Subject: Social robot for geriatric assessment

We are a university group studying how older people respond to a robot that runs part of their assessment. We need a social robot on wheels that leads a patient to the consulting room, asks questionnaires by voice and touch screen, and films a walking test. It needs a friendly face but no arms. We will build five a year for our own experiments and keep changing the software and electronics, so the computers must be reachable without unplugging anything.

It may be at most 480 mm wide, 560 mm long and 1,350 mm tall, weigh under 55 kg, and turn on the spot inside a 1 m circle. It must drive at 0.8 m/s or more over clinic floors, 10 mm sills and 1:12 ramps, and last three hours on a charge. No battery lift may exceed 8 kg.

We supply the touch display (13.3 inch, VESA 75, M4 threads) and the depth camera (249 x 66 x 58 mm, 1/4-20 tripod thread). The screen's centre belongs 650 to 900 mm above the floor, the camera 800 to 1,050 mm. Each must tilt through at least 10 degrees, by hand. A 100 N lean on the screen's top edge must not shift its angle.

Our patients are frail. From full speed it must stop within 0.5 m on the level; when creeping, it must stop on a touch. A push at the head of 15% of its weight must not overturn it. Someone seated in front, or fallen on the floor, must reach an emergency stop. Stop buttons and rear controls must survive a 250 N shove. Staff must be able to push it away, switched on or off.

The outside is wiped daily and should be smooth. This is a middle-priced product. Our maker is a small prototype workshop: there is no budget for moulds, and its printer for smooth parts takes only about 335 x 200 x 300 mm.

---

The brief pulls two ways. Face, screen and camera must stand high, and the footprint must stay small, yet a frail person may push at the top. So I put everything heavy low and carry only light things upward. I budget 49 kg, or 481 N.

**Three points on the floor**

Turning on the spot asks for two driven wheels. With the axle in the middle and a castor at each end, a 10 mm sill under the front castor would lift the drive wheels about 5 mm off the floor, unless I add suspension. I put the axle 125 mm ahead of the body's origin and one twin-wheel castor behind. Three points always touch. The farthest corner of the tail then swings at 415 mm, a circle of 830 mm.

The wheels are 150 mm across. On a 1:12 ramp the weight pulls with 40 N. With 10 N of rolling drag and 25 N to accelerate at 0.5 m/s², each wheel needs 75 × 0.075 / 2 = 2.8 N m. A bought 100 W gearmotor gives 5 N m rated, 8 N m peak and 125 rpm, which is 0.98 m/s. For the sill, a wheel carrying about 165 N must climb with a lever of 37.4 mm, so 6.2 N m, within the peak.

Each axle runs in two 6002 bearings in a milled aluminium block. The wheel is dished over them, so the tread's middle lies only 6 mm outside the outer bearing's. With the whole weight on one wheel that bearing sees 481 × 18 / 12 = 720 N, which is small for its size. The 12 mm stub, counted as a 9.5 mm core beside its keyway, carries 8 N m at 48 MPa. A jaw coupling joins it to the gearbox, so the motor shaft takes no wheel load.

The floor plate is 6 mm steel. Aluminium would save about 4 kg, but these are the kilograms I want, 30 mm above the floor. Four posts carry an aluminium deck. The battery stands between axle and castor as two stacked modules of 5.5 kg; a single 11 kg block would break the lifting limit.

**Tipping, braking and touching**

I estimate the centre of mass at 272 mm high and 87 mm behind the axle. Braking lifts the castor at 9.81 × 87 / 272 = 3.1 m/s². In braking I cap the drives at 5 N m a wheel, 2.7 m/s². Spring-applied brakes hold 4 N m, where the ramp asks 1.5. They alone give 2.2 m/s², so a stop from 0.98 m/s takes 0.22 m plus 0.13 m of assumed reaction: 0.35 m.

Four acetal skids catch a lean. Lower soles would catch it sooner, but at 10 mm they would rub on the sill. I set them at 17 mm, so that they also pass a 15 mm sill, about the most that the wheels can climb; at the foot of the ramp the front ones keep about 6 mm.

A safety laser scanner looks out 190 mm above the floor, through a slot between skirt and bell. It stops the robot before contact. It is blind behind, so backward and close to people the limit is 0.15 m/s and touch takes over. Skirt and tail float on eight rubber buffers and press on ten switch strips. At that speed a stop uses 3 mm to switch, 7.5 mm in an assumed 50 ms, and 5.2 mm of braking: 15.7 mm of an 18 mm stroke.

**A mast inside, shells outside**

Load-bearing shells would save the frame, but prints scatter, and the electronics would come apart with the body. Instead two 30 x 30 slotted profiles rise from the floor plate to 922 mm, braced at the deck. Shelves, boards, screen, camera and head hang on them. Spring pins in the profiles set the heights of shelves and arms, so nobody has to measure these.

Screen and camera each sit in a bent steel cradle between two aluminium arms, with a pivot stud and a clamp stud on each side. The clamp runs in a curved slot whose ends are the stops: 15 to 30 degrees for the screen, 15 each way for the camera. A 100 N lean on the top edge, 110 mm above the screen's pivot, is 11 N m. At the clamp's 32 mm radius that is 172 N a side. Nuts would ask for a spanner, so hand levers tighten the clamps. A pull of 50 N at 40 mm gives 2 N m and clamps with about 2 kN, so friction at 0.15 holds 300 N.

Both emergency stops sit on 4 mm steel brackets on the frame, 252 and 514 mm high at the front. A shove of 250 N on the lower one bends its riser to about 82 MPa. The bell only closes round them, so it takes no blow and comes off without touching a wire.

**Making five**

At this volume moulds are out. Plates and brackets are laser-cut sheet, bent where needed; axles and posts are turned. Sheet parts keep an inner bend radius of one thickness.

The skirt and tail take knocks, so they are filament-printed PETG, filled and painted. Bell, chest, neck and head are resin for a smooth painted skin. A bell half is 389 mm tall and won't fit the printer, so I bond it from three sections on dowels. Filament would print it whole and cost less, but leaves layer steps and warps over that length. The halves stop 0.5 mm short of the centre plane and overlap behind it, so both seat on the frame before they meet.

**Power, cables and assembly**

Everything but the driving draws up to 216 W, or about 237 W with converter losses. With 20 W for driving, 1,024 Wh used to nine tenths lasts 3.6 hours. An 80 mm fan draws air in at the scanner slot and blows it out at the rear.

Battery and motor leads stay low. Most power climbs beside the left upright, most data beside the right. No cable crosses a wheel or the castor swivel; screen and camera leads have slack for their tilt.

Assembly runs upward: drives, castor and battery tray on the floor plate; posts and uprights; deck with scanner; boards and rear panel; shelves; head, screen and camera; then skirt, chest, battery and bell. For service the bell halves come off sideways after eight screws. With the strap off too, each battery module lifts up and out to the right.

A hold-to-run button in the back of the chest, 850 mm high, releases the brakes from the battery, with the robot on or off. Either emergency stop overrides it.

**Check against the brief**

- Size: met, 430 x 534 x 1,204 mm. Turning circle: met, 830 mm.
- Mass: met on the budget, 49 kg; to be weighed.
- Speed: met, 0.98 m/s. Ramp: met for torque and clearance. Sill: met by calculation; grip to be tested.
- Three hours: met by calculation with new cells, 3.6 hours; to be tested. With a tenth kept back, three hours need 84% of their new capacity, so modules worn below that must be replaced.
- Battery lift: met, 5.5 kg.
- Display and camera: met; VESA 75 holes and a 1/4-20 screw.
- Heights: met; screen centre 762 to 773 mm over its tilt, camera body centred at 920 mm when level. Tilts: met, 15 degrees for the screen and 30 for the camera, with hand levers on the clamps.
- 100 N lean: the clamp holds by calculation: 172 / 0.15 = 1.15 kN a side takes about 1.2 N m on each lever, or 30 N at 40 mm. Levers, arms and mast are to be tested. Standing fast is missed: with the castor trailing, the lean leaves only about 75 N on the drive wheels, so the braked robot slides back. With the castor swung forward, 83 N m of tipping beats the 78 that hold it down, and the robot rocks back onto its rear skids, screen and all. So it must end each move with the castor trailing, which is still to be programmed. It is no walking aid. Patients will lean all the same: at standstill the castor's wheels and swivel must lock too, released with the drive brakes and tested for hold. A lock that fits this castor has to be worked out.
- Stop within 0.5 m: met by calculation, 0.35 m. Stop on touch: 15.7 of 18 mm, to be tested; sideways in a turn the margin is about 1 mm. Missed higher up: only skirt and tail feel a touch; the bell and the screen do not. They need switch strips too, at some cost in smoothness; the bell's must sit on the frame, like the stop buttons, so that it still comes off without unplugging. Their places and their stroke have to be worked out.
- Push at the head: met forward by calculation, missed sideways, not shown backward. Leaning 8 degrees on its front skids, the robot keeps a lever of 185 mm against a push 1,096 mm up, so it takes 17% of its weight to overturn it forward. That is why front skids, floor plate and skirt reach so far ahead: 30 mm less would leave 143 mm, or 13%. Backward, with the castor swung forward, the rear skids leave 169 / 1,074 = 16%, too close to call on an estimated centre of mass; their reach has to be worked out again once the robot is weighed. Sideways I estimate just under 15%. This is the price of skids that clear sills and stay inside the skirt. A "do not push or lean" sign is no cure: wheels and rear skids must stand wider, by an amount to be worked out together with drives, floor plate and skirt; then comes a tipping trial before release.
- Reach of a stop: met from the front, missed from behind. Someone there has only the main switch, so the back needs a low stop button too, on the same kind of bracket beside the rear panel. Its hole in the bell must open into the panel's window, or that half no longer comes off sideways. The drive boards leave only 10 mm of deck behind them for the bracket's foot, so a new layout there has to be worked out.
- 250 N shove: met by calculation for the brackets of the stops (82 MPa in the lower, under 60 in the upper, where S235 yields at 235) and of the brake release; the buttons themselves and the rear panel, at an estimated 50 MPa, are to be tested. The release lies sunk in the chest, where a finger reaches it but a shoulder doesn't. Its steel bracket is 3 mm thick all the same, which gives 250 × 21 / 66 = 80 MPa. At 2 mm it would see 250 × 21 / 29 = 180 MPa, over the 140 MPa that this soft steel is sure to take.
- Pushing it away: met while the battery has charge. With a wholly flat one the brakes stay on, so the robot shuts itself down with a tenth left.
- Access to computers: met. Smooth outside: met for the resin shells' skin, but four screws low in the bell and two in the tail lie in open wells, which still need plugs; the paint's resistance to the wiping agent is to be tested.
- Printer size: met on the brief's figures, but barely, and those are only "about", so the workshop must confirm its build space before release; the longest resin piece, a chest half, measures 334 x 127 x 248 mm, and the lower bell sections take 198 of the 200 mm.
- Price: not costed; bought units and workshop hours have to be priced before anyone can call it middling.

**A frail push can still topple it**

The model that follows doesn't yet have the wider stance, the castor lock, the switch strips on bell and screen, or the rear stop button. All of them hold up its release.

design.py (build123d, millimetres) builds the pieces and their assembly, and ends with product, the parts list, where each made piece names the folder of its shop programs. Its other words: bodies: what moves as one, the first standing still; joins: how the copies of a body hold; joints: a tree, each at 0 in the pose drawn; holds_by: the pair that keeps a setting, or hand, or load; stops: copies that meet at the end of a range; rolls: how it runs on the floor; cables: drawn only; order: each copy with the way it comes from, and how far; show: about six seconds of the product at work; along: threaded on before the wire is fixed; yearly: how many are made in a year; spec: the ratings, loads, sizes and flows of such a product; drives: what moves each axis. Part 1 of 4:

FILE: design.py
"""Social robot for geriatric assessment: a two-wheel base under a bell-shaped body, with touch screen, depth camera and head.
It faces -y, so +x is its left. Frame plates and shells keep the robot's own x and y."""

import functools
import math

from build123d import *


UP = (Align.CENTER, Align.CENTER, Align.MIN)
DOWN = (Align.CENTER, Align.CENTER, Align.MAX)
CLEAR = {3: 3.4, 4: 4.5, 5: 5.5, 6: 6.6, 8: 9}  # clearance holes, ISO 273
PITCH = {3: 0.5, 4: 0.7, 5: 0.8, 6: 1, 8: 1.25}
CLINCH_HOLE = {3: 4.2, 4: 5.4}  # for self-clinching nuts and standoffs
INSERT_L, BOND = {3: 6, 4: 8}, 0.05  # threaded inserts of d + 1: heat-set in filament, bonded in resin with this gap
LEAD, PRESS = 0.5, 0.02  # lead-in chamfer; how far under size a dowel's tight hole is reamed

# Shells
WALL = 3
SEAM = 0.5  # from the centre plane to the edge of each half, so that both seat on the frame before they meet
LAP, LAP_ROOT, LAP_T, LAP_PLAY = 6, 10, 2.4, 0.4  # tongue on the left halves
BOSS_D, POCKET_D, SEAT_T, SHELL_HOLE = 18, 9, 4, 5  # sunk seats of the shell screws

# Skirt; rows are height, half width, front, rear
LIP_Z, LIP_TOP, LIP_OUT, LIP_R = 24, 38, 13, 4
SKIRT_ROWS = [(LIP_TOP, 202, -267, 241), (133, 196, -264, 170), (204, 192, -261, 167)]  # at full stroke the tail's slope clears the castor, however it is swivelled
SKIRT_FRONT_R, SKIRT_REAR_R = 6, 45
TAIL_WALL = 4  # the sloping wall, measured level
SKIRT_SPLIT, SKIRT_GAP = 50, 3  # open seam between the front and the tail
SLOT_Z, SLOT_END, SLOT_SLANT = 178, 0, 20  # lower edge of the scanner slot, and its slanted end
LEDGE_HALF, LEDGE_FRONT, LEDGE_R = 181, -220, 45  # opening in the skirt's top
PLUG_Z, PLUG_HOLE = 152, 20
RIB_T, RIB_DEEP = 4, 20  # flanges at the centre seams
FRONT_RIB, FRONT_RIB_SCREWS = (60, 118), [(-255, 70), (-253, 108)]  # it passes under the scanner
REAR_RIB, REAR_RIB_SCREWS = (114, 160), [(158, 128), (157, 150)]
WELL_MOUTH_Z = 97
STRIKE_Y, STRIKE_Z, STRIKE_S = 216, 41, 30  # upright pads in the tail's slope, which press the rear switch strips squarely
LUG_W, LUG_T, LUG_WEDGE = 20, 6.5, 60  # a wedge on each lug leads its load into the wall
FRONT_BUFFERS, REAR_BUFFERS = [(106, -206), (181, 35)], [(178.5, 68), (165, 186)]  # a key reaches their screws from above

# Bell and chest; rows are height, half width, front, rear, squareness (2 is an ellipse)
BELL_ROWS = [(206, 191, -230, 166, 9), (252, 175, -217, 166, 8), (298, 161, -204, 165, 7), (344, 151, -193, 161, 6.3), (390, 143, -183, 156, 5.7),
             (436, 137, -174, 147, 5.2), (482, 132, -166, 137, 4.8), (528, 128, -159, 126, 4.5), (576, 127, -154, 117, 4.2)]
SHOULDER_ROW = (595, 121, -131, 117, 4)
CHEST_GAP = 1  # to the bell below and the neck above
CHEST_ROWS = [(SHOULDER_ROW[0] + CHEST_GAP, 121, -131, 117, 4), (640, 119, -127, 117, 3.9), (688, 115, -121, 117, 3.8), (736, 109, -112, 116, 3.6), (784, 102, -99, 115, 3.3),
              (832, 92, -82, 113, 2.9), (880, 80, -58, 110, 2.5), (930, 70, -30, 110, 2)]
STOPS = [(-209, 251.5, 16), (-153, 514, 8)]  # seats of the stop buttons, behind the wall: y, z, and how far they look up
STOP_WAY = 32.5  # round their collars
BELL_JOINT_Y, BELL_JOINT_ROW, JOINT_T, JOINT_W = -32, 5, 3, 11  # each half is bonded from three sections that fit the resin printer, and filled smooth
JOINT_PIN_IN, JOINT_PIN_ANGLES, JOINT_PIN_ROWS = 7, (-60, -20, 20, 60), (1, 4)  # two dowels locate each section on the next
BELL_SCREW_Z, BELL_SCREW_YS = 216, (15, 105)
CAP_XS, CAP_L, CAP_FLANGE, CAP_RECESS = (140, 140, 119, 93.5), 4, (12, 1), 12.6  # seats of the caps over the upper shell screws
PRY_W, PRY_OUT, PRY_UNDER = 4, 2, 1  # notch for a blade under each cap's flange
PANEL_WINDOW, PANEL_GAP = (92, 222, 414), 1  # width, from, to
VENT_W, VENT_PITCH = 4, 8  # sound slots
SCREEN_WINDOW, CAMERA_WINDOW = (118, 708, 800), (118, 858, 914)
CAMERA_NOTCH_YS = (-52, -5)
CHEST_SCREW_Z = 812
RELEASE_Y, RELEASE_Z, RELEASE_WAY = 103, 850, 24  # the brake release lies sunk in the back, where the hand that pushes holds it
MIC_LEAD_AT, MIC_LEAD_SLOT = (80, 895), 5  # the slot is open to the rim, so the lead is laid in with its plug on
BELL_JOINT_Z = BELL_ROWS[BELL_JOINT_ROW][0]

# Neck and head
HEAD_Y, HEAD_Z, HEAD_R = 40, 1083, 121
NECK_D, NECK_TOP, NECK_FLARE, NECK_FLARE_H = 120, 978, 10, 46
NECK_SEAM_W, NECK_SEAM_DEEP = 2 * SEAM, 0.6  # the shells' centre seam runs on up the front of the neck, as a groove
NECK_BORE, NECK_SCREW_R, HEAD_SCREW_R, PIN_D = 76, 47, 30, 4
CAP_Y, CAP_BORE, CAP_SCREW_R, CAP_RING, CAP_LIP = 62, 168, 92, 8, 4  # the back of the head comes off
EYE_X, EYE_Y, EYE_Z, EYE_OUT, EYE_DOWN = 47, -85, 8, 4, 6  # pupils from the head's centre, and the way their sockets open
SOCKET = [(10, 0), (27, 15), (42, 40)]  # radius and height, from the pupil outward
SOCKET_BLEND, PUPIL_D, PUPIL_DISC, PUPIL_T = 8, 18, 24, 3

# Screen
SCREEN_W, SCREEN_H, SCREEN_T, SCREEN_R = 352, 220, 24, 16
SCREEN_Y, SCREEN_Z, SCREEN_LEAN, SCREEN_RANGE = -159, 764, 17.5, (15, 30)
WINDOW_W, WINDOW_H, BEZEL_T, BEZEL_FACE = 300, 174, 10, 2.5
DISPLAY_W, DISPLAY_H, DISPLAY_T = 314, 188, 7
DISPLAY_BOX, VESA = (130, 110), 75  # VESA MIS-D 75, M4
BEZEL_SCREWS = [(x, y) for x in (-165, 165) for y in (-92, 0, 92)]
BEZEL_SLOT_L = 4.8  # their slots in the back point to its middle, as no two prints shrink alike
BACK_LIP, BACK_LIP_PLAY = 1.75, 0.75  # the back's lip round the bezel, and its room on each side
BACK_LIP_H, REBATE_H = 1.5, 2  # the lip ends short of the rebate's floor, so that the posts seat first
PORT_W, PORT_H, SCREEN_LEAD_X, SCREEN_LEAD_Z, SCREEN_LEAD_W = 48, 26, 52, -15, 4
WEBCAM, WEBCAM_UP = (50, 7, 4), 100.5
SCREEN_PIVOT_BACK, SCREEN_CLAMP_R = 44, 32

# Depth camera and microphone
CAMERA_W, CAMERA_D, CAMERA_H = 249, 66, 36
CAMERA_FRONT, CAMERA_FOOT_Z, CAMERA_BODY_Z = -143, 880, 902
CAMERA_BAR_D, CAMERA_BAR_H, CAMERA_FOOT_W = 24, 10, 88
CAMERA_PIVOT_Y, CAMERA_PIVOT_Z, CAMERA_CLAMP_R, CAMERA_RANGE = -104, 888, 42, 15
TRIPOD_Y, TRIPOD_D, CAMERA_PEG_Y = -100, 6.35, -86  # 1/4-20 UNC, ISO 1222
MIC_X, MIC_Y, MIC_Z, MIC_FRONT, MIC_REAR, MIC_D, MIC_BODY_D = 92, 62, 946, -6, 140, 20, 28

# Drives
AXLE_Y, WHEEL_D, WHEEL_W, TRACK = -125, 150, 35, 329
RIM_D, DISH_D, HUB_X, HUB_L, WHEEL_HOLES, WHEEL_HOLE_D, WHEEL_HOLE_R = 126, 114, 169, 13, 5, 20, 36
AXLE_D, STUB_D, COLLAR_D, AXLE_TO = 15, 12, 19, 181.5  # 15 k6 for bearing 6002
BEARING_D, BEARING_W, SLEEVE_L, SHOULDER_D, SEAT_X = 32, 9, 3, 28, 142  # 32 H7
CLIP_T, CLIP_GROOVE, RING_T, RING_GROOVE = 1, 14.3, 1.2, 33.7  # DIN 471 15 x 1 and DIN 472 32 x 1.2
SEAT_D, HUB_SEAT_D, RELIEF_D, RELIEF_W = AXLE_D + 0.01, AXLE_D - 0.02, 14.6, 1.1  # ground seat, sliding seat, run-out of the grinding wheel
AXLE_THREAD, AXLE_DRILL, SLEEVE_BORE, RIM_SEAT_D, DISH_R = 16, 20, AXLE_D + 0.2, RIM_D - 0.1, 2
HUB_KEY, STUB_KEY = (5, 10, 3), (4, 10, 2.5)  # DIN 6885 A: width, length, depth in the shaft
HUB_KEYWAY = AXLE_D / 2 + 2.3  # DIN 6885, from the axis
BLOCK_FROM, BLOCK_TO, BLOCK_W, BLOCK_H, BLOCK_FLOOR, BLOCK_BEVEL = 94, 167, 60, 70, 14, 2
GAP_FROM, GAP_TO, ACCESS_D = 102, 139, 9  # room for the coupling
MOTOR_PILOT, MOTOR_PCD, MOTOR_SHAFT_L = 25, 45, 20  # gearbox flange, size 56
MOTOR_SOCKET, MOTOR_SOCKET_AT = (16, 20, 24), (36, 62)  # from the axis and from the flange
BLOCK_SCREWS, BLOCK_DOWELS, DOWEL_D = [(x, y) for x in (110, 131) for y in (-22, 22)], [(110, 8), (131, -8)], 6
DOWEL_SLOT_L = 8  # the first dowel places the block; the second, in a slot that points to the first, only keeps it from turning
COUPLING_D, COUPLING_L, COUPLING_HUB, SPIDER_W, SPIDER_BORE = 30, 35, 11, 10, 10  # jaw coupling, size 14
END_WASHER_D, END_WASHER_T = 24, 3
AXLE_Z = WHEEL_D / 2
DOWEL_SLOT_TURN = math.degrees(math.atan2(BLOCK_DOWELS[1][1] - BLOCK_DOWELS[0][1], BLOCK_DOWELS[1][0] - BLOCK_DOWELS[0][0]))
COUPLING_X = (GAP_FROM + GAP_TO) / 2
AXLE_FROM = COUPLING_X + COUPLING_L / 2 - COUPLING_HUB  # both shafts end flush with their hubs, 13 apart
COLLAR_X = SEAT_X + 2 * BEARING_W + SLEEVE_L
HUB_KEY_X, STUB_KEY_X = (HUB_X + AXLE_TO) / 2, AXLE_FROM + COUPLING_HUB - STUB_KEY[1] / 2
KEYWAYS = [(*HUB_KEY, AXLE_D / 2, HUB_KEY_X), (*STUB_KEY, STUB_D / 2, STUB_KEY_X)]

# Chassis
FLOOR_TOP, FLOOR_T, FLOOR_R, FLOOR_STEP_YS = 36, 6, 28, (15, 30)
FLOOR_BREAK = 0.4  # both edges of the plate's outline, where hands lift the robot
STROKE, SKIRT_SIDE_STROKE, TAIL_SIDE_STROKE = 18, 8, 13  # of the bumper, fore and aft and sideways, until its lip lands on the floor plate's edge
FLOOR_FRONT, FLOOR_REAR = SKIRT_ROWS[0][2] + WALL + STROKE, SKIRT_ROWS[0][3] - TAIL_WALL - STROKE
FLOOR_HALF, FLOOR_TAIL_HALF = (SKIRT_ROWS[0][1] - WALL - stroke for stroke in (SKIRT_SIDE_STROKE, TAIL_SIDE_STROKE))
NOTCH_X, NOTCH_L = 142, 138  # round the wheels
DECK_TOP, DECK_T, DECK_HALF, DECK_FRONT, DECK_REAR, DECK_R = 176, 6, 173, -201, 145, 40  # it leaves the bumper its stroke
POSTS, POST_D, POST_THREAD, POST_DRILL = [(125, -172), (135, 108)], 16, 14, 18
GROMMETS, GROMMET_HOLE = [(100, 46), (-100, 46), (-132, 46)], 25  # one for each drive, one for scanner and bumper
CASTOR_Y, CASTOR_ROOM, BRIDGE_T, BRIDGE_L, BRIDGE_FOOT = 135, 72, 3, 62, 106
BRIDGE_SCREWS = [(94, CASTOR_Y + y) for y in (-20, 20)]
SKID_PLACES = [(172, 166), (126, -233)]  # they catch a lean, and stand back from the lip by its stroke
SKID_GAP = 17  # the soles pass over a sill of 15, which is what the wheels climb, and over the foot of a 1:12 ramp
SKID_D, SKID_SOLE, SKID_BEVEL, SKID_FOOT, SKID_NECK, SKID_FILLET, SKID_SEAT, SKID_BORE = 58, 50, 5, 6, 26, 1, 7.5, 19
BUFFER_D, BUFFER_H = 15, 30  # tall enough to sway by the stroke
EDGES = [(50, -234.5, 180), (169.5, -14, -90), (169.5, 122, -90), (110, 187, 0)]  # switch strips behind skirt and tail: x, y, the way they face
UPPER_EDGE = (92, 135.5)  # two more hang under the deck, for a high knock on the tail
EDGE_L, EDGE_SCREW_PITCH, EDGE_SCREW_IN = 70, 44, 13
EDGE_H, EDGE_W, EDGE_WALL, EDGE_UP = 28, 16, 1.5, 12  # hollow profile: it switches after 2, and folds by 20
BATTERY, BATTERY_Y, BATTERY_MODULES = (270, 110, 100), -31, 2  # stacked; each lifts out under the lower shelf
BATTERY_SOCKET, BATTERY_SOCKET_AT = (32, 16, 6), (108, 36)  # on top: power on the left, data on the right
TRAY_T, TRAY_H, TRAY_PLAY, TRAY_SCREWS = 1.5, 25, 1, [(100, BATTERY_Y + y) for y in (-32, 32)]
BATTERY_PAD_T, STRAP_W, STRAP_FOOT, STRAP_SCREW_X = 5, 30, 166, 155
STRAP_PAD_L, STRAP_PAD_T, STRAP_PAD_X, STRAP_SQUEEZE = 50, 6, 105, 2
SCANNER_Y, SCANNER_Z, SCANNER_W, SCANNER_H, SCANNER_HOLES = -165, 123, 80, 95, 50
SHEET_T, PLATE_T = 2, 3
SCANNER_HAT, SCANNER_FOOT, SCANNER_SCREW = 46, 74, (62, 25)
BELL_BRACKET_X, BELL_BRACKET_FOOT, BELL_BRACKET_SCREW_X = 174, 26, 158
POST_L = DECK_TOP - DECK_T - FLOOR_TOP
BATTERY_Z = FLOOR_TOP + TRAY_T + BATTERY_PAD_T
BATTERY_TOP = BATTERY_Z + BATTERY_MODULES * BATTERY[2]
STRAP_Z = BATTERY_TOP + STRAP_PAD_T - STRAP_SQUEEZE

# Brackets of the stop buttons
STOP_HOLE = 22.3  # IEC 60947-5-1, size 22
STOP_BRACKET_T, STOP_BRACKET_W, STOP_TAB = 4, 60, (-20, 30)  # thickness, width, and the tab's ends from the hole
STOP_RISER_Y, STOP_FOOT_Y, STOP_FOOT_SCREW = -118, -89, (18, -101)  # lower bracket
STOP_TAPER_YS, STOP_SLOT_Z, STOP_PIN_Z, STOP_ROOT_TOP = (-130, 10), 566, 578, 586  # upper bracket

# Mast and what it carries
MAST_X, MAST_Y, MAST_TOP, PROFILE = 35, 50, 922, 30
SLOT_W, SLOT_LIP, SLOT_INSIDE, SLOT_DEEP, SLOT_FLOOR, CORE_D, CORE_THREAD = 8.2, 2.2, 16.5, 9, 9, 6.8, 20  # 30 x 30 profile, slot 8
MAST_BRACKET_UPS, MAST_BRACKET_OUTS, MAST_BRACKET_END = (20, 44), (20, 38), 10
SHELF_TOPS, SHELF_HALF, SHELF_FRONT, FLANGE_H, FLANGE_SCREW = (350, 420), 122, -128, 28, 17
SHELF_SCREW_YS, SHELF_VENT = (-45, 15), (80, 76)
STEP_PIN, STEP_PIN_OUT = (4, 24), 3  # spring pins through the uprights set the height of all that hangs on them
COMPUTER, COMPUTER_X, COMPUTER_Y, COMPUTER_HOLES = (112, 117, 51), 59, -68, 100
SPEAKER_SHELF_TOP, SPEAKER_SHELF_HALF, BAFFLE_Y, BAFFLE_HALF, SPEAKER_X, SPEAKER_Z = 626, 102, -96, 74, 37, 668
CHEST_SCREW_Y, AMPLIFIER_Y, AMPLIFIER_HOLES = 15, -25, 70
BOARD_PLATE_HALF, BOARD_PLATE_ZS, STANDOFF_L, BOARD_T, BOARD_HOLE_IN, BOARD_CORNER = 92, (246, 444), 10, 2, 5, 3
POWER_BOARD, POWER_BOARD_Z = (170, 100), 378
SAFETY_BOARD, SAFETY_BOARD_Z = (170, 60), 292
DRIVE_BOARD, DRIVE_BOARD_AT = (90, 70), (101, 100)
PANEL_Y, PANEL_HALF, PANEL_TOP, PANEL_FOOT, PANEL_SCREWS = 143, 54, 420, 28, (45, 122)
PANEL_FLANGE, PANEL_FLANGE_ZS = 16, (200, 412)  # both sides are folded forward
STAY_L, STAY_FLATS, STAY_STUD, STAY_THREAD = 60, 8, 10, 12  # two M5 standoffs tie the panel's top to the uprights
FAN_Z, SWITCH_AT, RESET_AT, CHARGER_AT = 366, (-22, 272), (24, 272), (24, 304)
RELEASE_BRACKET_XS, RELEASE_BRACKET_H, RELEASE_SCREW_PITCH = (-15, 21, 46), 44, 24  # tip, leg and end of the foot
CONTACT_Z, CONTACT_X, CONTACT_BLOCK, CONTACT_SCREW_X, CONTACT_SPIGOT = 238, 17, (80, 24, 19), 33, (15, 4)
CONTACT_D, CONTACT_HEAD, CONTACT_SHANK, CONTACT_THREAD, CONTACT_DRILL = 18, 3, 10, 10.5, 13.5
CONTACT_L = CONTACT_BLOCK[2] + SHEET_T + CONTACT_SPIGOT[1] + 0.5  # the terminal bears on the shank alone
SCREEN_ARM_ZS, CAMERA_ARM_ZS, ARM_END, CAMERA_ARM_H = (722, 772), (880, 898), 11, 36
SCREEN_CRADLE_H, CAMERA_CRADLE_YS = 94, (-114, -53)
NECK_PLATE_T, EAR_W = 6, 22
CLIP_ZS = (436, 540, 676)  # cable clips
MAST_OUT, MAST_FRONT, MAST_REAR = MAST_X + PROFILE / 2, MAST_Y - PROFILE / 2, MAST_Y + PROFILE / 2
NECK_Z, STAY_END = MAST_TOP + NECK_PLATE_T, MAST_REAR + SHEET_T + STAY_L

# Bought units whose holes the made pieces carry
CASTOR_HX = 46
SPEAKER_CUT, SPEAKER_PITCH, SPEAKER_PILOT = 61, 53, 2.3
FAN_P, FAN_BORE = 71.5, 76.4
ROCKER_CUT, RESET_HOLE = (30.2, 22.2), 16.2
CHARGER_HOLE, CHARGER_SCREWS = 24, [(-9.5, 12), (9.5, -12)]  # XLR panel socket, D size
NUT_L, NUT_BELOW = 16, 10  # slot nut: length, and how much of it lies below its screw

# Sockets on the boards, from each board's middle
DRIVE_SOCKETS = {"supply": (-25, 25), "motor": (-20, -27), "sensors": (21, -29), "bus a": (10, 29), "bus b": (27, 29), "safety": (40, 2)}
SAFETY_SOCKETS = {"supply": (66, 14), "left drive": (-50, 3), "right drive": (50, 3), "left logic": (-60, -22), "right logic": (60, -22),
                  "control": (80, 0), "reset": (-24, -25), "release": (0, 24)}
POWER_SOCKETS = {"battery": (-73, -24), "dock": (-67, -42.5), "charger": (-67, -14), "switch": (25, -42), "drives": (68, -28), "alive": (71, -43),
                 **{name: (-63 + 14 * k, 42) for k, name in enumerate(("navigation", "dialogue", "tracking", None, "amplifier", "screen", "camera", "fan", "network", "hub")) if name}}


def both(points):
    """Points on the left side, then their mirror images."""
    return [(side * x, *rest) for side in (1, -1) for x, *rest in points]


def grid(across, along):
    return [(x * across / 2, y * along / 2) for x in (-1, 1) for y in (-1, 1)]


def polar(radius, angles):
    return [(radius * math.cos(math.radians(a)), radius * math.sin(math.radians(a))) for a in angles]


def board_holes(size):
    return grid(size[0] - 2 * BOARD_HOLE_IN, size[1] - 2 * BOARD_HOLE_IN)


NECK_SCREWS, HEAD_SCREWS = polar(NECK_SCREW_R, (90, 210, 330)), polar(HEAD_SCREW_R, (30, 150, 270))
PIN_AT = (0, HEAD_SCREW_R)
CAP_SCREWS = polar(CAP_SCREW_R, (45, 135, 225, 315))
MOTOR_SCREWS = polar(MOTOR_PCD / 2, (45, 135, 225, 315))
STOP_PLANES = [Plane(Location((0, y, z), (90 - up, 0, 0))) for y, z, up in STOPS]
EYE_PLANES = [Plane(Location((side * EYE_X, EYE_Y, EYE_Z), (90 + EYE_DOWN, side * EYE_OUT, 0))) for side in (1, -1)]
PLUG_PLANE = Plane(Location((0, SKIRT_ROWS[1][2] + 1.1, PLUG_Z), (88, 0, 0)))
SCREEN = Location((0, SCREEN_Y, SCREEN_Z), (90 - SCREEN_LEAN, 0, 0))  # z looks out of the glass, y up it
SCREEN_PIVOT = (SCREEN * Pos(0, 0, -SCREEN_PIVOT_BACK)).position
SCREEN_CLAMP = (SCREEN * Pos(0, -SCREEN_CLAMP_R, -SCREEN_PIVOT_BACK)).position
SCREEN_TILT = [SCREEN_LEAN - lean for lean in reversed(SCREEN_RANGE)]  # about +x, from the pose as drawn
LOWER_EDGES = [Location((side * x, y, FLOOR_TOP), (0, 0, side * turn)) for side in (1, -1) for x, y, turn in EDGES]
UPPER_EDGES = [Location((x, y, DECK_TOP - DECK_T), (0, 180, 0)) for x, y in both([UPPER_EDGE])]
LOWER_EDGE_SCREWS, UPPER_EDGE_SCREWS = ([tuple((place * Pos(k * EDGE_SCREW_PITCH / 2, -EDGE_SCREW_IN)).position)[:2] for place in places for k in (-1, 1)]
                                        for places in (LOWER_EDGES, UPPER_EDGES))
BUFFERS, SKIDS = both(FRONT_BUFFERS) + both(REAR_BUFFERS), both(SKID_PLACES)
DRIVE_SCREWS, DRIVE_DOWELS = ([(side * x, AXLE_Y + side * y) for side in (1, -1) for x, y in holes] for holes in (BLOCK_SCREWS, BLOCK_DOWELS))
DRIVE_BOARD_HOLES = [(x + u, y + v) for x, y in both([DRIVE_BOARD_AT]) for u, v in board_holes(DRIVE_BOARD)]
MAST_BRACKET_SCREWS = both([(MAST_X, MAST_REAR + out) for out in MAST_BRACKET_OUTS])
BELL_BRACKET_SCREWS = both([(BELL_BRACKET_SCREW_X, y) for y in BELL_SCREW_YS])
SCANNER_BRACKET_SCREWS = both([(SCANNER_SCREW[0], SCANNER_Y + k * SCANNER_SCREW[1]) for k in (-1, 1)])
STRAP_SCREWS = both([(STRAP_SCREW_X, BATTERY_Y)])
STOP_FOOT_SCREWS, STOP_SLOTS = both([STOP_FOOT_SCREW]), both([(MAST_X, STOP_SLOT_Z)])
SHELF_HOLES = [(x + u, COMPUTER_Y + v) for x in (COMPUTER_X, -COMPUTER_X) for u, v in grid(COMPUTER_HOLES, COMPUTER_HOLES)]
CONTROLLER_HOLES = [(k * COMPUTER_HOLES / 2 - COMPUTER_X, COMPUTER_Y) for k in (-1, 1)]
BELL_SEATS = [(BELL_BRACKET_X, y, BELL_SCREW_Z) for y in BELL_SCREW_YS] + [(SHELF_HALF, y, SHELF_TOPS[1] - FLANGE_SCREW) for y in SHELF_SCREW_YS]
CHEST_SEATS = [(SPEAKER_SHELF_HALF, CHEST_SCREW_Y, SPEAKER_SHELF_TOP - FLANGE_SCREW), (MAST_OUT, MAST_Y, CHEST_SCREW_Z)]
CAP_SEATS = [(x, y, z) for x, (_, y, z) in zip(CAP_XS, BELL_SEATS[2:] + CHEST_SEATS)]
FRONT_PIN_ZS = sorted([STOP_PIN_Z] + [top - FLANGE_H - STEP_PIN[0] / 2 for top in (*SHELF_TOPS, SPEAKER_SHELF_TOP)])
SIDE_PIN_ZS = [edge - STEP_PIN[0] / 2 for edge in (SCREEN_ARM_ZS[0] - ARM_END, CHEST_SCREW_Z - NUT_BELOW, CAMERA_PIVOT_Z - CAMERA_ARM_H / 2)]
BOARD_STANDOFFS = [(u, z + v) for size, z in ((SAFETY_BOARD, SAFETY_BOARD_Z), (POWER_BOARD, POWER_BOARD_Z)) for u, v in board_holes(size)]
BOARD_PLATE_SCREWS = both([(MAST_X, BOARD_PLATE_ZS[0] + 8), (MAST_X, BOARD_PLATE_ZS[1] - 8)])
PANEL_STAYS = BOARD_PLATE_SCREWS[1::2]
RELEASE_SLOTS = [(MAST_X, RELEASE_Z + k * RELEASE_SCREW_PITCH / 2) for k in (-1, 1)]
SPEAKER_SCREWS = [(x + u, SPEAKER_Z + v) for x in (SPEAKER_X, -SPEAKER_X) for u, v in grid(SPEAKER_PITCH, SPEAKER_PITCH)]
FAN_SCREWS = [(u, FAN_Z + v) for u, v in grid(FAN_P, FAN_P)]


# ---- Skirt, bell and chest ----

def outline_points(angles, z, half, front, rear, power):
    """Points of a level section of the body: a superellipse."""
    points = []
    for c, s in polar(1, angles):
        r = (abs(c) ** power + abs(s) ** power) ** (-1 / power)
        points.append(Vector(half * r * c, (front + rear) / 2 + (rear - front) / 2 * r * s, z))
    return points


def outline(*row):
    return Face(Wire(Edge.make_spline(outline_points([180 + 7.5 * k for k in range(48)], *row), periodic=True, parameters=list(range(49)))))


def shrunk(rows, wall):
    """The rows of the room inside a wall; it runs 1 past both open ends."""
    inner = []
    for k, (z, half, front, rear, power) in enumerate(rows):
        a, b = rows[max(k - 1, 0)], rows[min(k + 1, len(rows) - 1)]
        step = [wall * math.hypot(1, (b[i] - a[i]) / (b[0] - a[0])) for i in (1, 2, 3)]
        inner.append((z - (k == 0) + (k == len(rows) - 1), half - step[0], front + step[1], rear - step[2], power))
    return inner


@functools.cache
def bell_body(wall=0):
    rows = shrunk(BELL_ROWS, wall) if wall else BELL_ROWS
    top = shrunk([SHOULDER_ROW, CHEST_ROWS[1]], 1.6 * wall)[0] if wall else SHOULDER_ROW
    if wall:
        rows, top = [*rows[:-1], (rows[-1][0] - wall, *rows[-1][1:])], (SHOULDER_ROW[0] - 1.5, *top[1:])
    with BuildPart() as body:
        loft([outline(*row) for row in rows])
        loft([outline(*rows[-1]), outline(*top)], ruled=True)  # the step at the waist
        if wall:
            extrude(outline(*top), 2, dir=(0, 0, 1))
    return body.part


@functools.cache
def chest_body(wall=0):
    with BuildPart() as body:
        loft([outline(*row) for row in (shrunk(CHEST_ROWS, wall) if wall else CHEST_ROWS)])
    return body.part


def slab(x0, x1):
    return Solid.make_box(x1 - x0, 1000, 1400, Plane((x0, -500, 0)))


def half_shell(body, seats, caps, tongue):
    """The +x half of a body, hollow, with a sunk boss at each seat, a recess for each cap, and with or without the tongue that laps the seam."""
    with BuildPart() as bosses:
        with Locations(*[Plane(seat, z_dir=(1, 0, 0)) for seat in seats]):
            Cylinder(BOSS_D / 2, 80, align=UP)
    with BuildPart() as half:
        add(body() & slab(SEAM, 300))
        if tongue:
            add(body(WALL + LAP_PLAY) & slab(-LAP, LAP_ROOT / 2) & Solid.make_box(100, 1000, body().bounding_box().size.Z - 8, Plane((-50, -500, body().bounding_box().min.Z + 4))))
            add(body(WALL + LAP_PLAY + LAP_T) & slab(-2 * LAP, 2 * LAP_ROOT), mode=Mode.SUBTRACT)
        add((body(WALL) & slab(LAP_ROOT if tongue else -LAP, 300)) - bosses.part, mode=Mode.SUBTRACT)
        with Locations(*[Plane(seat, z_dir=(1, 0, 0)) for seat in seats]):
            Cylinder(SHELL_HOLE / 2, SEAT_T, align=UP, mode=Mode.SUBTRACT)
            with Locations((0, 0, SEAT_T)):
                Cylinder(POCKET_D / 2, 80, align=UP, mode=Mode.SUBTRACT)
        with Locations(*[Plane(seat, x_dir=(0, 0, -1), z_dir=(1, 0, 0)) for seat in caps]):
            Cylinder(CAP_RECESS / 2, 10, align=UP, mode=Mode.SUBTRACT)
            with Locations((CAP_RECESS / 2 + (PRY_OUT - 1) / 2, 0, -PRY_UNDER)):
                Box(PRY_OUT + 1, PRY_W, 10, align=UP, mode=Mode.SUBTRACT)
    return half.part


def window(width, low, high):
    with BuildSketch() as shape:
        with Locations((0, (low + high) / 2)):
            RectangleRounded(width, high - low, 6)
    return shape.sketch


def joint_pins(side):
    """The middles of a half's dowels: two in the upright joint, then four in the level one, from front to rear."""
    rows = shrunk(BELL_ROWS, JOINT_PIN_IN)
    return ([Location((side * rows[k][1], BELL_JOINT_Y, rows[k][0]), (90, 0, 0)) for k in JOINT_PIN_ROWS]
            + [Pos(side * at.X, at.Y, at.Z) for at in outline_points(JOINT_PIN_ANGLES, *rows[BELL_JOINT_ROW])])


@functools.cache
def bell_half(left):
    width, low, high = PANEL_WINDOW
    with BuildPart() as inside:
        with Locations((2 * LAP_ROOT + JOINT_T, BELL_JOINT_Y, BELL_JOINT_Z)):  # glue flanges of the sections
            Box(300, 600, 2 * JOINT_T, align=(Align.MIN, Align.CENTER, Align.CENTER))
            Box(300, 2 * JOINT_T, BELL_JOINT_Z - BELL_ROWS[0][0], align=(Align.MIN, Align.CENTER, Align.MAX))
        add(bell_body(JOINT_W), mode=Mode.SUBTRACT)
        with Locations(*joint_pins(1)):
            Cylinder(PIN_D / 2 + BOND, 2 * JOINT_T, mode=Mode.SUBTRACT)
        with BuildSketch(Plane.XZ.offset(-PANEL_Y - PANEL_GAP)):  # a reveal closes the window off against the rear panel, so that the fan's air leaves the shell
            add(window(width + 2 * WALL, low - WALL, high + WALL))
        extrude(amount=-40)
        add(bell_body(WALL / 2) & slab(SEAM, 300), mode=Mode.INTERSECT)
    with BuildPart() as half:
        add(half_shell(bell_body, BELL_SEATS, CAP_SEATS[:2], left))
        add(inside.part)
        with BuildSketch(Plane.XZ):
            add(window(*PANEL_WINDOW))
            with Locations((SEAM, high + WALL + LAP_PLAY)):
                Rectangle(2 * LAP, high, align=(Align.MAX, Align.MAX))  # the lap ends above the window
        extrude(amount=-200, mode=Mode.SUBTRACT)
        with BuildSketch(*STOP_PLANES):  # the halves close round the stop buttons
            SlotCenterPoint((-STOP_WAY, 0), (0, 0), STOP_WAY)
        extrude(amount=20, mode=Mode.SUBTRACT)
        if not left:
            mirror(about=Plane.YZ, mode=Mode.REPLACE)
    return half.part


def bell_section(left, way=None):
    """The upper section of a half, or the lower one that lies toward -y or +y."""
    with BuildPart() as section:
        add(bell_half(left))
        split(bisect_by=Plane.XY.offset(BELL_JOINT_Z), keep=Keep.BOTTOM if way else Keep.TOP)
        if way:
            split(bisect_by=Plane((0, BELL_JOINT_Y, 0), z_dir=(0, way, 0)))
    return section.part


def make_left_upper_bell():
    return bell_section(True)


def make_left_front_bell():
    return bell_section(True, -1)


def make_left_rear_bell():
    return bell_section(True, 1)


def make_right_upper_bell():
    return bell_section(False)


def make_right_front_bell():
    return bell_section(False, -1)


def make_right_rear_bell():
    return bell_section(False, 1)


def chest_half(left):
    with BuildPart() as half:
        add(half_shell(chest_body, CHEST_SEATS, CAP_SEATS[2:], left))
        with BuildSketch(Plane.XZ):  # ways for the arms, and sound slots behind the screen
            add(window(*SCREEN_WINDOW))
            add(window(*CAMERA_WINDOW))
            with Locations((SPEAKER_X, SPEAKER_Z + 8)):
                with GridLocations(VENT_PITCH, 0, 6, 1):
                    SlotOverall(40, VENT_W, rotation=90)
        extrude(amount=200, mode=Mode.SUBTRACT)
        with BuildSketch(Plane.YZ) as notch:  # blunts the sides of the camera's window
            Polygon((-200, CAMERA_WINDOW[1]), *zip(CAMERA_NOTCH_YS, CAMERA_WINDOW[1:]), (-200, CAMERA_WINDOW[2]), align=None)
            fillet(notch.vertices(), 3)
        extrude(amount=100, both=True, mode=Mode.SUBTRACT)
        extrude(Plane.XZ * holes([(0, RELEASE_Z)], RELEASE_WAY), -200, mode=Mode.SUBTRACT)  # its rim guards the brake release
        if left:
            with Locations((0, HEAD_Y, MAST_TOP - 1)):
                Cylinder(NECK_D / 2 + 2 * LAP_PLAY, 2 * NECK_PLATE_T, align=UP, mode=Mode.SUBTRACT)  # the lap clears the neck
            with BuildSketch(Plane.YZ.offset(MAST_X)):  # ways for the microphone's ear and lead
                with Locations((MIC_Y, NECK_Z)):
                    Rectangle(EAR_W + 2, 2 * NECK_PLATE_T + 7)
                SlotCenterPoint((MIC_Y + EAR_W / 4, MAST_TOP), MIC_LEAD_AT, MIC_LEAD_SLOT)
            extrude(amount=100, mode=Mode.SUBTRACT)
        else:
            mirror(about=Plane.YZ, mode=Mode.REPLACE)
    return half.part


def make_left_chest():
    return chest_half(True)


def make_right_chest():
    return chest_half(False)


def skirt_plan(z, half, front, rear, inset=0):
    """A level section of the skirt: crisp corners in front, round ones behind."""
    with BuildSketch(Plane.XY.offset(z)) as plan:
        with Locations((0, (front + rear) / 2)):
            Rectangle(2 * (half - inset), rear - front - 2 * inset)
        fillet(plan.vertices().group_by(Axis.Y)[0], max(SKIRT_FRONT_R - max(inset, -2), 2))
        fillet(plan.vertices().group_by(Axis.Y)[-1], SKIRT_REAR_R - inset)
    return plan.sketch


@functools.cache
def skirt_body(front, inset=0):
    """The front's walls are flat from lip to top; the tail slopes out below its second row."""
    rows = SKIRT_ROWS[::2] if front else SKIRT_ROWS
    with BuildPart() as body:
        loft([skirt_plan(z, half, y0, y1 - (TAIL_WALL / WALL - 1) * inset, inset) for z, half, y0, y1 in rows], ruled=True)
        if inset:
            extrude(body.faces().sort_by(Axis.Z)[0], 20)
    return body.part


def skirt_quarter(front, left):
    rib, rib_screws, buffers = (FRONT_RIB, FRONT_RIB_SCREWS, FRONT_BUFFERS) if front else (REAR_RIB, REAR_RIB_SCREWS, REAR_BUFFERS)
    with BuildPart() as inside:  # seam flange, lugs for the buffers, top ledge and strike pad
        with Locations((0, 0, rib[0])):
            Box(2 * RIB_T, 600, rib[1] - rib[0], align=UP)
        add(skirt_body(front, RIB_DEEP), mode=Mode.SUBTRACT)
        with BuildSketch(Plane.XY.offset(FLOOR_TOP + BUFFER_H)):
            for x, y in buffers:
                SlotCenterPoint((x, y - 30) if y < AXLE_Y else (x + 30, y), (x, y), LUG_W)
        extrude(amount=LUG_T)
        for x, y in buffers:
            way = Vector(0, -1, 0) if y < AXLE_Y else Vector(1, 0, 0)
            with BuildSketch(Plane((x, y, FLOOR_TOP + BUFFER_H + LUG_T), x_dir=way, z_dir=way.cross(Vector(0, 0, 1)))):
                Polygon((0, 0), (LUG_WEDGE, 0), (LUG_WEDGE, LUG_WEDGE), align=None)
            extrude(amount=LUG_W / 2, both=True)
        if front:
            with BuildSketch(Plane.XY.offset(SLOT_Z)):
                with Locations((0, SLOT_END)):
                    Rectangle(500, 300, align=(Align.CENTER, Align.MAX))
                RectangleRounded(2 * LEDGE_HALF, -2 * LEDGE_FRONT, LEDGE_R, mode=Mode.SUBTRACT)
            extrude(amount=-WALL)
        else:
            with Locations((*buffers[-1], FLOOR_TOP + BUFFER_H)):
                Cylinder(LUG_W / 2 - 2, 2 * LUG_WEDGE, align=UP)  # a tube leads the key from the slope to the rear screw
            with Locations((EDGES[-1][0], STRIKE_Y, STRIKE_Z)):
                Box(EDGE_L, STRIKE_S, STRIKE_S, align=(Align.CENTER, Align.MIN, Align.MIN))
    with BuildPart() as quarter:
        extrude(skirt_plan(*SKIRT_ROWS[0], inset=-LIP_OUT), LIP_Z - LIP_TOP)
        fillet(quarter.edges().group_by(Axis.Z)[-1], LIP_R)
        chamfer(quarter.edges().group_by(Axis.Z)[0], 2)
        add(skirt_body(front))
        add(skirt_body(front, WALL) - inside.part, mode=Mode.SUBTRACT)
        split(bisect_by=Plane.YZ)
        split(bisect_by=Plane((0, SKIRT_SPLIT + (-1 if front else 1) * SKIRT_GAP / 2, 0), z_dir=(0, -1 if front else 1, 0)))
        with Locations(*[(x, y, FLOOR_TOP + BUFFER_H) for x, y in buffers]):
            Cylinder(CLEAR[4] / 2, LUG_T, align=UP, mode=Mode.SUBTRACT)
            with Locations((0, 0, LUG_T)):
                Cylinder(ACCESS_D / 2, 2 * LUG_WEDGE, align=UP, mode=Mode.SUBTRACT)  # wells for the screws
        with BuildSketch(Plane.YZ):
            with Locations(*rib_screws):
                Circle(CLEAR[4] / 2)
        extrude(amount=2 * RIB_T, mode=Mode.SUBTRACT)
        if front:
            with BuildSketch(Plane.YZ):  # the scanner slot
                Polygon((-300, SLOT_Z), (SLOT_END, SLOT_Z), (SLOT_END - SLOT_SLANT * 1.5, SLOT_Z + 39), (-300, SLOT_Z + 39), align=None)
            extrude(amount=300, mode=Mode.SUBTRACT)
            with Locations(PLUG_PLANE):
                Cylinder(PLUG_HOLE / 2, 10, mode=Mode.SUBTRACT)
        else:
            with BuildSketch(Plane.XY.offset(WELL_MOUTH_Z)):  # a notch blunts the mouth of the rear well
                SlotCenterPoint(Vector(buffers[-1]) + (0, LUG_W), buffers[-1], ACCESS_D)
            extrude(amount=LUG_WEDGE, mode=Mode.SUBTRACT)
        if not left:
            mirror(about=Plane.YZ, mode=Mode.REPLACE)
    return quarter.part


def make_left_skirt():
    return skirt_quarter(True, True)


def make_right_skirt():
    return skirt_quarter(True, False)


def make_left_tail():
    return skirt_quarter(False, True)


def make_right_tail():
    return skirt_quarter(False, False)


# ---- Neck and head ----

def make_neck():
    r, high, collar = NECK_D / 2, NECK_TOP - NECK_Z, CHEST_ROWS[-1][0] + CHEST_GAP - NECK_Z
    with BuildPart() as neck:
        with BuildSketch(Plane.XZ):  # a sleeve that flares onto the chest, with a foot ring and a closed top
            with BuildLine():
                Polyline((r, NECK_FLARE_H), (r, high), (0, high), (0, high - SEAT_T), (r - WALL, high - SEAT_T), (r - WALL, 32), (NECK_BORE / 2, 12), (NECK_BORE / 2, 0),
                         (r, 0), (r, collar), (r + NECK_FLARE, collar), (r + NECK_FLARE, collar + 1.5))
                TangentArc((r, NECK_FLARE_H), (r + NECK_FLARE, collar + 1.5), tangent=(0, -1))
            make_face()
        revolve(axis=Axis.Z)
        with BuildSketch(Plane.YZ):
            top, foot, clear = NECK_SEAM_DEEP - r, NECK_SEAM_DEEP - r - NECK_FLARE, -r - 2 * NECK_FLARE
            with BuildLine():
                Polyline((top, NECK_FLARE_H), (top, high), (clear, high), (clear, collar), (foot, collar), (foot, collar + 1.5))
                TangentArc((top, NECK_FLARE_H), (foot, collar + 1.5), tangent=(0, -1))
            make_face()
        extrude(amount=NECK_SEAM_W / 2, both=True, mode=Mode.SUBTRACT)
        with Locations(*both([(MAST_X, MAST_Y - HEAD_Y)])):
            Cylinder(8, 6, align=UP, mode=Mode.SUBTRACT)  # over the heads of the mast screws
        with Locations(*NECK_SCREWS):
            Cylinder(2.5 + BOND, INSERT_L[4] + 2, align=UP, mode=Mode.SUBTRACT)
        with Locations((0, 0, high)):
            with Locations(*HEAD_SCREWS):
                Cylinder(CLEAR[4] / 2, SEAT_T, align=DOWN, mode=Mode.SUBTRACT)
            with Locations(PIN_AT):
                Cylinder(PIN_D / 2 + 0.15, SEAT_T, align=DOWN, mode=Mode.SUBTRACT)
    return neck.part


def eye_socket(wall=0):
    """The funnel round a pupil; with a wall, the lump behind it."""
    (r0, z0), (r1, z1), (r2, z2) = SOCKET
    with BuildPart() as socket:
        with BuildSketch(Plane.XZ):
            with BuildLine():
                ThreePointArc((r0 + 2 * wall, z0 - wall), (r1 + 1.3 * wall, z1 - 0.2 * wall), (r2 + 1.1 * wall, z2))
                Polyline((r2 + 1.1 * wall, z2), (0, z2), (0, z0 - wall), (r0 + 2 * wall, z0 - wall))
            make_face()
        revolve(axis=Axis.Z)
    return socket.part


def make_face_shell():
    floor = NECK_TOP - HEAD_Z
    with BuildPart() as room:
        Sphere(HEAD_R - WALL, rotation=(0, 0, 90))
        split(bisect_by=Plane.XY.offset(floor + INSERT_L[4] + 4))
        split(bisect_by=Plane.XZ.offset(CAP_RING - CAP_Y))
        with Locations(*EYE_PLANES):
            add(eye_socket(WALL), mode=Mode.SUBTRACT)
    with BuildPart() as face:
        Sphere(HEAD_R, rotation=(0, 0, 90))
        with Locations(*EYE_PLANES):
            add(eye_socket(), mode=Mode.SUBTRACT)
        fillet([e for e in face.edges() if e.geom_type == GeomType.BSPLINE and e.center().Y < 0], SOCKET_BLEND)
        split(bisect_by=Plane.XY.offset(floor))
        split(bisect_by=Plane.XZ.offset(-CAP_Y))
        add(room.part, mode=Mode.SUBTRACT)
        with Locations(*EYE_PLANES):
            Cylinder(PUPIL_D / 2, 10, mode=Mode.SUBTRACT)
            with Locations((0, 0, -WALL / 2)):
                Cylinder(PUPIL_DISC / 2 + 0.15, 5, align=DOWN, mode=Mode.SUBTRACT)
        with Locations(Plane.XZ.offset(-CAP_Y)):  # mouth and inserts for the cap
            Cylinder(CAP_BORE / 2, CAP_RING, align=UP, mode=Mode.SUBTRACT)
            with Locations(*CAP_SCREWS):
                Cylinder(2 + BOND, CAP_RING, align=UP, mode=Mode.SUBTRACT)
        with Locations((0, 0, floor)):  # inserts and pin for the neck
            with Locations(*HEAD_SCREWS):
                Cylinder(2.5 + BOND, INSERT_L[4] + 2, align=UP, mode=Mode.SUBTRACT)
            with Locations(PIN_AT):
                Cylinder(PIN_D / 2 + BOND, 8, align=UP, mode=Mode.SUBTRACT)
    return face.part


def make_head_cap():
    """Its rim lies on z = 0."""
    bore = CAP_BORE / 2 - WALL
    with BuildPart() as room:
        with Locations((0, 0, -CAP_Y)):
            Sphere(HEAD_R - WALL)
        Cylinder(bore, 2 * HEAD_R, mode=Mode.INTERSECT)
    with BuildPart() as cap:
        with Locations((0, 0, -CAP_Y)):
            Sphere(HEAD_R)
        split(bisect_by=Plane.XY)
        Cylinder(CAP_BORE / 2 - 0.3, CAP_LIP, align=DOWN)
        chamfer(cap.edges().group_by(Axis.Z)[0], LEAD)
        add(room.part, mode=Mode.SUBTRACT)
        with Locations(*CAP_SCREWS):
            Cylinder(CLEAR[3] / 2, SEAT_T, align=UP, mode=Mode.SUBTRACT)
        with BuildSketch(Plane.XY.offset(SEAT_T)):  # seats of the screw heads, open to the rim
            for x, y in CAP_SCREWS:
                SlotCenterPoint((1.2 * x, 1.2 * y), (x, y), 7.5)
        extrude(amount=40, mode=Mode.SUBTRACT)
    return cap.part


def make_pupil():
    with BuildPart() as pupil:
        Cylinder(PUPIL_DISC / 2, PUPIL_T, align=UP)
    return pupil.part


# ---- Screen; the bezel's face lies on z = 0 ----

def make_screen_bezel():
    rebate = BACK_LIP + BACK_LIP_PLAY
    with BuildPart() as bezel:
        with BuildSketch():
            RectangleRounded(SCREEN_W, SCREEN_H, SCREEN_R)
        extrude(amount=-BEZEL_T)
        chamfer(bezel.edges().group_by(Axis.Z)[-1], 2)
        with BuildSketch():
            RectangleRounded(WINDOW_W + 3, WINDOW_H + 3, 3.5)
        with BuildSketch(Plane.XY.offset(-1.5)):
            RectangleRounded(WINDOW_W, WINDOW_H, 2)
        loft(ruled=True, mode=Mode.SUBTRACT)
        with BuildSketch():
            RectangleRounded(WINDOW_W, WINDOW_H, 2)
            with Locations((0, WEBCAM_UP)):
                Circle(1.5)  # for the recording camera
        extrude(amount=-BEZEL_T, mode=Mode.SUBTRACT)
        with BuildSketch(Plane.XY.offset(-BEZEL_FACE)):  # beds of display and camera, insert holes
            Rectangle(DISPLAY_W + 1, DISPLAY_H + 1)
            with Locations((0, WEBCAM_UP)):
                Rectangle(WEBCAM[0] + 0.4, WEBCAM[1] + 0.4)
            with Locations(*BEZEL_SCREWS):
                Circle(2)
        extrude(amount=-BEZEL_T, mode=Mode.SUBTRACT)
        with BuildSketch(Plane.XY.offset(-BEZEL_T)):  # rebate for the back's lip
            RectangleRounded(SCREEN_W + 2, SCREEN_H + 2, SCREEN_R + 1)
            RectangleRounded(SCREEN_W - 2 * rebate, SCREEN_H - 2 * rebate, SCREEN_R - rebate, mode=Mode.SUBTRACT)
        extrude(amount=REBATE_H, mode=Mode.SUBTRACT)
    return bezel.part

def make_screen_back():
    with BuildPart() as back:
        with BuildSketch(Plane.XY.offset(BACK_LIP_H - BEZEL_T)):
            RectangleRounded(SCREEN_W, SCREEN_H, SCREEN_R)
        extrude(amount=BEZEL_T - SCREEN_T - BACK_LIP_H)
        chamfer(back.edges().group_by(Axis.Z)[0], 4)
        with BuildSketch(Plane.XY.offset(-BEZEL_T)):
            RectangleRounded(SCREEN_W - 2 * BACK_LIP, SCREEN_H - 2 * BACK_LIP, SCREEN_R - BACK_LIP)
        extrude(amount=BACK_LIP_H, mode=Mode.SUBTRACT)
        with BuildSketch(Plane.XY.offset(-BEZEL_T)):  # room inside, with a post at each screw
            RectangleRounded(SCREEN_W - 9, SCREEN_H - 9, SCREEN_R - 4.5)
            with Locations(*BEZEL_SCREWS):
                Circle(7.5, mode=Mode.SUBTRACT)
        extrude(amount=BEZEL_T + WALL - SCREEN_T, mode=Mode.SUBTRACT)
        with BuildSketch():
            RectangleRounded(PORT_W, PORT_H, 4)
            with Locations(*grid(VESA, VESA)):
                Circle(CLEAR[4] / 2)
            for x, y in BEZEL_SCREWS:
                with Locations((x, y)):
                    SlotOverall(BEZEL_SLOT_L, CLEAR[3], rotation=math.degrees(math.atan2(y, x)))
        extrude(amount=-SCREEN_T, mode=Mode.SUBTRACT)
        with Locations(*[(x, y, -BEZEL_T - SEAT_T) for x, y in BEZEL_SCREWS]):
            Cylinder(3.75, SCREEN_T, align=DOWN, mode=Mode.SUBTRACT)
        with BuildSketch(Plane.XZ.offset(SCREEN_H / 2)):  # the supply lead is laid in this notch, and leaves underneath
            SlotCenterPoint((SCREEN_LEAD_X, 0), (SCREEN_LEAD_X, SCREEN_LEAD_Z), SCREEN_LEAD_W)
        extrude(amount=-6, mode=Mode.SUBTRACT)
    return back.part


def make_display():
    """Touch panel with its controller box behind, which carries the VESA threads and the sockets."""
    rear = WALL - SCREEN_T
    with BuildPart() as display:
        with Locations((0, 0, -BEZEL_FACE)):
            Box(DISPLAY_W, DISPLAY_H, DISPLAY_T, align=DOWN)
        with Locations((0, 0, rear)):
            Box(*DISPLAY_BOX, -rear - BEZEL_FACE - DISPLAY_T, align=UP)
            with Locations(*grid(VESA, VESA)):
                Cylinder(2, 8, align=UP, mode=Mode.SUBTRACT)
            with Locations((-10, 0), (10, 0)):
                Box(14, 6, 1, align=UP, mode=Mode.SUBTRACT)
    return display.part


def make_recording_camera():
    with BuildPart() as camera:
        Box(*WEBCAM, align=DOWN)
        Cylinder(1.25, 2, align=UP)
    return camera.part


def make_depth_camera():
    """Body, foot and microphone bar; the bar's front edge lies on the origin."""
    body_z = CAMERA_BODY_Z - CAMERA_FOOT_Z
    with BuildPart() as camera:
        with Locations((0, CAMERA_D / 2, body_z)):
            Box(CAMERA_W, CAMERA_D, CAMERA_H, align=UP)
        with Locations((0, CAMERA_BAR_D / 2)):
            Box(CAMERA_W, CAMERA_BAR_D, CAMERA_BAR_H, align=UP)
        fillet(camera.edges().filter_by(Axis.X), 1.5)
        with Locations((0, CAMERA_D / 2 + 2)):
            Box(CAMERA_FOOT_W, CAMERA_D - 8, body_z, align=UP)
        with BuildSketch(Plane.XZ):  # colour lens, depth window and power lamp
            with Locations((0, body_z + CAMERA_H / 2)):
                with Locations((-95, 0)):
                    Circle(10)
                with Locations((0, 0)):
                    RectangleRounded(44, 14, 3)
                with Locations((106, 0)):
                    Circle(6)
        extrude(amount=-1.5, mode=Mode.SUBTRACT)
        with Locations((0, TRIPOD_Y - CAMERA_FRONT)):
            Cylinder(TRIPOD_D / 2, 8, align=UP, mode=Mode.SUBTRACT)
        with Locations((0, CAMERA_PEG_Y - CAMERA_FRONT)):
            Cylinder(2.1, 5, align=UP, mode=Mode.SUBTRACT)  # for the locating pin of a video foot
    return camera.part


def make_microphone():
    """Along z, with its mount at z = 0; it listens toward +z."""
    with BuildPart() as microphone:
        with Locations((0, 0, MIC_Y - MIC_REAR)):
            Cylinder(MIC_D / 2, MIC_REAR - MIC_FRONT, align=UP)
            Cylinder(MIC_BODY_D / 2, MIC_REAR - MIC_Y - 12, align=UP)
        fillet(microphone.edges().group_by(Axis.Z)[-1], 6)
        chamfer(microphone.edges().group_by(Axis.Z)[0], 2)
    return microphone.part


def make_microphone_mount():
    with BuildPart() as mount:
        with BuildSketch():
            Circle(MIC_D / 2 + 4)
            Rectangle(18, MIC_Z - NECK_Z, align=(Align.CENTER, Align.MAX))
            Circle(MIC_D / 2 - 0.3, mode=Mode.SUBTRACT)
        extrude(amount=EAR_W / 2 - 1, both=True)
        with Locations(Plane((0, NECK_Z - MIC_Z, 0), z_dir=(0, 1, 0))):
            Cylinder(2.5, 7.5, align=UP, mode=Mode.SUBTRACT)
    return mount.part


# ---- Drive; round pieces lie along z, keys toward +x ----

def make_drive_block():
    """The axle's line is the x axis, and the gearbox seats on x = 0."""
    long, foot, ring = BLOCK_TO - BLOCK_FROM, FLOOR_TOP - AXLE_Z, COLLAR_X - BLOCK_FROM
    with BuildPart() as block:
        with Locations((long / 2, 0, foot)):
            Box(long, BLOCK_W, BLOCK_H, align=UP)
        chamfer(block.edges().filter_by(Axis.X).group_by(Axis.Z)[-1], BLOCK_BEVEL)
        with Locations((COUPLING_X - BLOCK_FROM, 0, foot + BLOCK_FLOOR)):
            Box(GAP_TO - GAP_FROM, BLOCK_W, BLOCK_H, align=UP, mode=Mode.SUBTRACT)
        with BuildSketch(Plane.XY):
            with BuildLine():  # gearbox pilot, shoulder, bearing seat and circlip groove
                seat, shoulder, pilot, gap = BEARING_D / 2, SHOULDER_D / 2, MOTOR_PILOT / 2, COUPLING_X - BLOCK_FROM
                Polyline((0, 0), (0, pilot + LEAD), (LEAD, pilot), (gap, pilot), (gap, shoulder), (SEAT_X - BLOCK_FROM, shoulder), (SEAT_X - BLOCK_FROM, seat),
                         (ring, seat), (ring, RING_GROOVE / 2), (ring + RING_T + 0.1, RING_GROOVE / 2), (ring + RING_T + 0.1, seat), (long - LEAD, seat), (long, seat + LEAD), (long, 0), close=True)
            make_face()
        revolve(axis=Axis.X, mode=Mode.SUBTRACT)
        with Locations(Plane.YZ):
            with Locations(*MOTOR_SCREWS):
                Cylinder(CLEAR[5] / 2, GAP_FROM - BLOCK_FROM, align=UP, mode=Mode.SUBTRACT)
                with Locations((0, 0, long)):
                    Cylinder(ACCESS_D / 2, BLOCK_TO - GAP_TO, align=DOWN, mode=Mode.SUBTRACT)  # the motor screws go in through these
        with Locations(*[(x - BLOCK_FROM, y, foot) for x, y in BLOCK_SCREWS + BLOCK_DOWELS[:1]]):
            Cylinder(3, BLOCK_FLOOR, align=UP, mode=Mode.SUBTRACT)  # four M6, and 6 H7 for the first dowel
        with BuildSketch(Plane((-BLOCK_FROM, 0, foot))):  # slot for the second dowel
            with Locations(BLOCK_DOWELS[1]):
                SlotOverall(DOWEL_SLOT_L, DOWEL_D, rotation=DOWEL_SLOT_TURN)
        extrude(amount=BLOCK_FLOOR, mode=Mode.SUBTRACT)
    return block.part


def make_axle():
    stub, groove, collar, hub, end = (x - AXLE_FROM for x in (GAP_TO - 0.5, SEAT_X, COLLAR_X, HUB_X, AXLE_TO))
    a, s, c, h, relief = (d / 2 for d in (SEAT_D, STUB_D, COLLAR_D, HUB_SEAT_D, RELIEF_D))
    with BuildPart() as axle:
        with BuildSketch(Plane.XZ):
            Polygon((0, 0), (s - LEAD, 0), (s, LEAD), (s, stub), (a - LEAD, stub), (a, stub + LEAD), (a, groove - CLIP_T - 0.1), (CLIP_GROOVE / 2, groove - CLIP_T - 0.1),
                    (CLIP_GROOVE / 2, groove), (a, groove), (a, collar - RELIEF_W), (relief, collar - RELIEF_W), (relief, collar),
                    (c, collar), (c, hub), (h, hub), (h, end - LEAD), (h - LEAD, end), (0, end), align=None)
        revolve(axis=Axis.Z)
        with Locations((0, 0, end)):
            Cylinder(3, AXLE_THREAD, align=DOWN, mode=Mode.SUBTRACT)  # M6
            Cylinder(2.5, AXLE_DRILL, align=DOWN, mode=Mode.SUBTRACT)
        for wide, long, deep, r, x in KEYWAYS:
            with BuildSketch(Plane.YZ.offset(r - deep)):
                with Locations((0, x - AXLE_FROM)):
                    SlotOverall(long, wide, rotation=90)
            extrude(amount=deep, mode=Mode.SUBTRACT)
    return axle.part


def make_bearing_sleeve():
    with BuildPart() as sleeve:
        Cylinder(COLLAR_D / 2, SLEEVE_L, align=UP)
        Cylinder(SLEEVE_BORE / 2, SLEEVE_L, align=UP, mode=Mode.SUBTRACT)
    return sleeve.part


def make_end_washer():
    with BuildPart() as washer:
        Cylinder(END_WASHER_D / 2, END_WASHER_T, align=UP)
        chamfer(washer.edges().group_by(Axis.Z)[-1], LEAD)
        Cylinder(CLEAR[6] / 2, END_WASHER_T, align=UP, mode=Mode.SUBTRACT)
    return washer.part


def make_wheel_centre():
    """Dished on the inner side, z = 0, to reach over the bearings."""
    web, rim, bore = HUB_X - (TRACK - WHEEL_W) / 2, RIM_SEAT_D / 2, AXLE_D / 2
    with BuildPart() as centre:
        with BuildSketch(Plane.XZ) as section:
            Polygon((DISH_D / 2, 0), (rim - LEAD, 0), (rim, LEAD), (rim, WHEEL_W - LEAD), (rim - LEAD, WHEEL_W),
                    (bore, WHEEL_W), (bore, web + LEAD), (bore + LEAD, web), (DISH_D / 2, web), align=None)
            fillet([v for v in section.vertices() if abs(v.X - DISH_D / 2) < 0.01 and 1 < v.Y < WHEEL_W - 1], DISH_R)
        revolve(axis=Axis.Z)
        with BuildSketch():
            Rectangle(HUB_KEYWAY, HUB_KEY[0], align=(Align.MIN, Align.CENTER))
            with PolarLocations(WHEEL_HOLE_R, WHEEL_HOLES):
                Circle(WHEEL_HOLE_D / 2)
        extrude(amount=WHEEL_W, mode=Mode.SUBTRACT)
    return centre.part


def make_tyre():
    with BuildPart() as tyre:
        Cylinder(WHEEL_D / 2, WHEEL_W, align=UP)
        fillet(tyre.edges().filter_by(GeomType.CIRCLE), 5)
        Cylinder(RIM_D / 2, WHEEL_W, align=UP, mode=Mode.SUBTRACT)
    return tyre.part


def make_gearmotor():
    """Planetary gearbox, flat brushless motor, and a cap over its brake and encoder; the flange lies on z = 0."""
    with BuildPart() as case:
        Cylinder(28, 48, align=DOWN)
        with Locations((0, 0, -48)):
            Cylinder(31, 29, align=DOWN)
            Cylinder(22, 44, align=DOWN)
        Cylinder(MOTOR_PILOT / 2 - 0.01, 3, align=UP)
        chamfer(case.edges().filter_by(GeomType.CIRCLE).group_by(Axis.Z)[-1], LEAD)
        with Locations((-MOTOR_SOCKET_AT[0], 0, -MOTOR_SOCKET_AT[1])):
            Box(*MOTOR_SOCKET)  # one socket for the phases, one for sensors and brake; both look toward the wheel
        with Locations(*MOTOR_SCREWS):
            Cylinder(2.5, 10, align=DOWN, mode=Mode.SUBTRACT)
        Cylinder(STUB_D / 2 + 0.03, 40, mode=Mode.SUBTRACT)
    return case.part
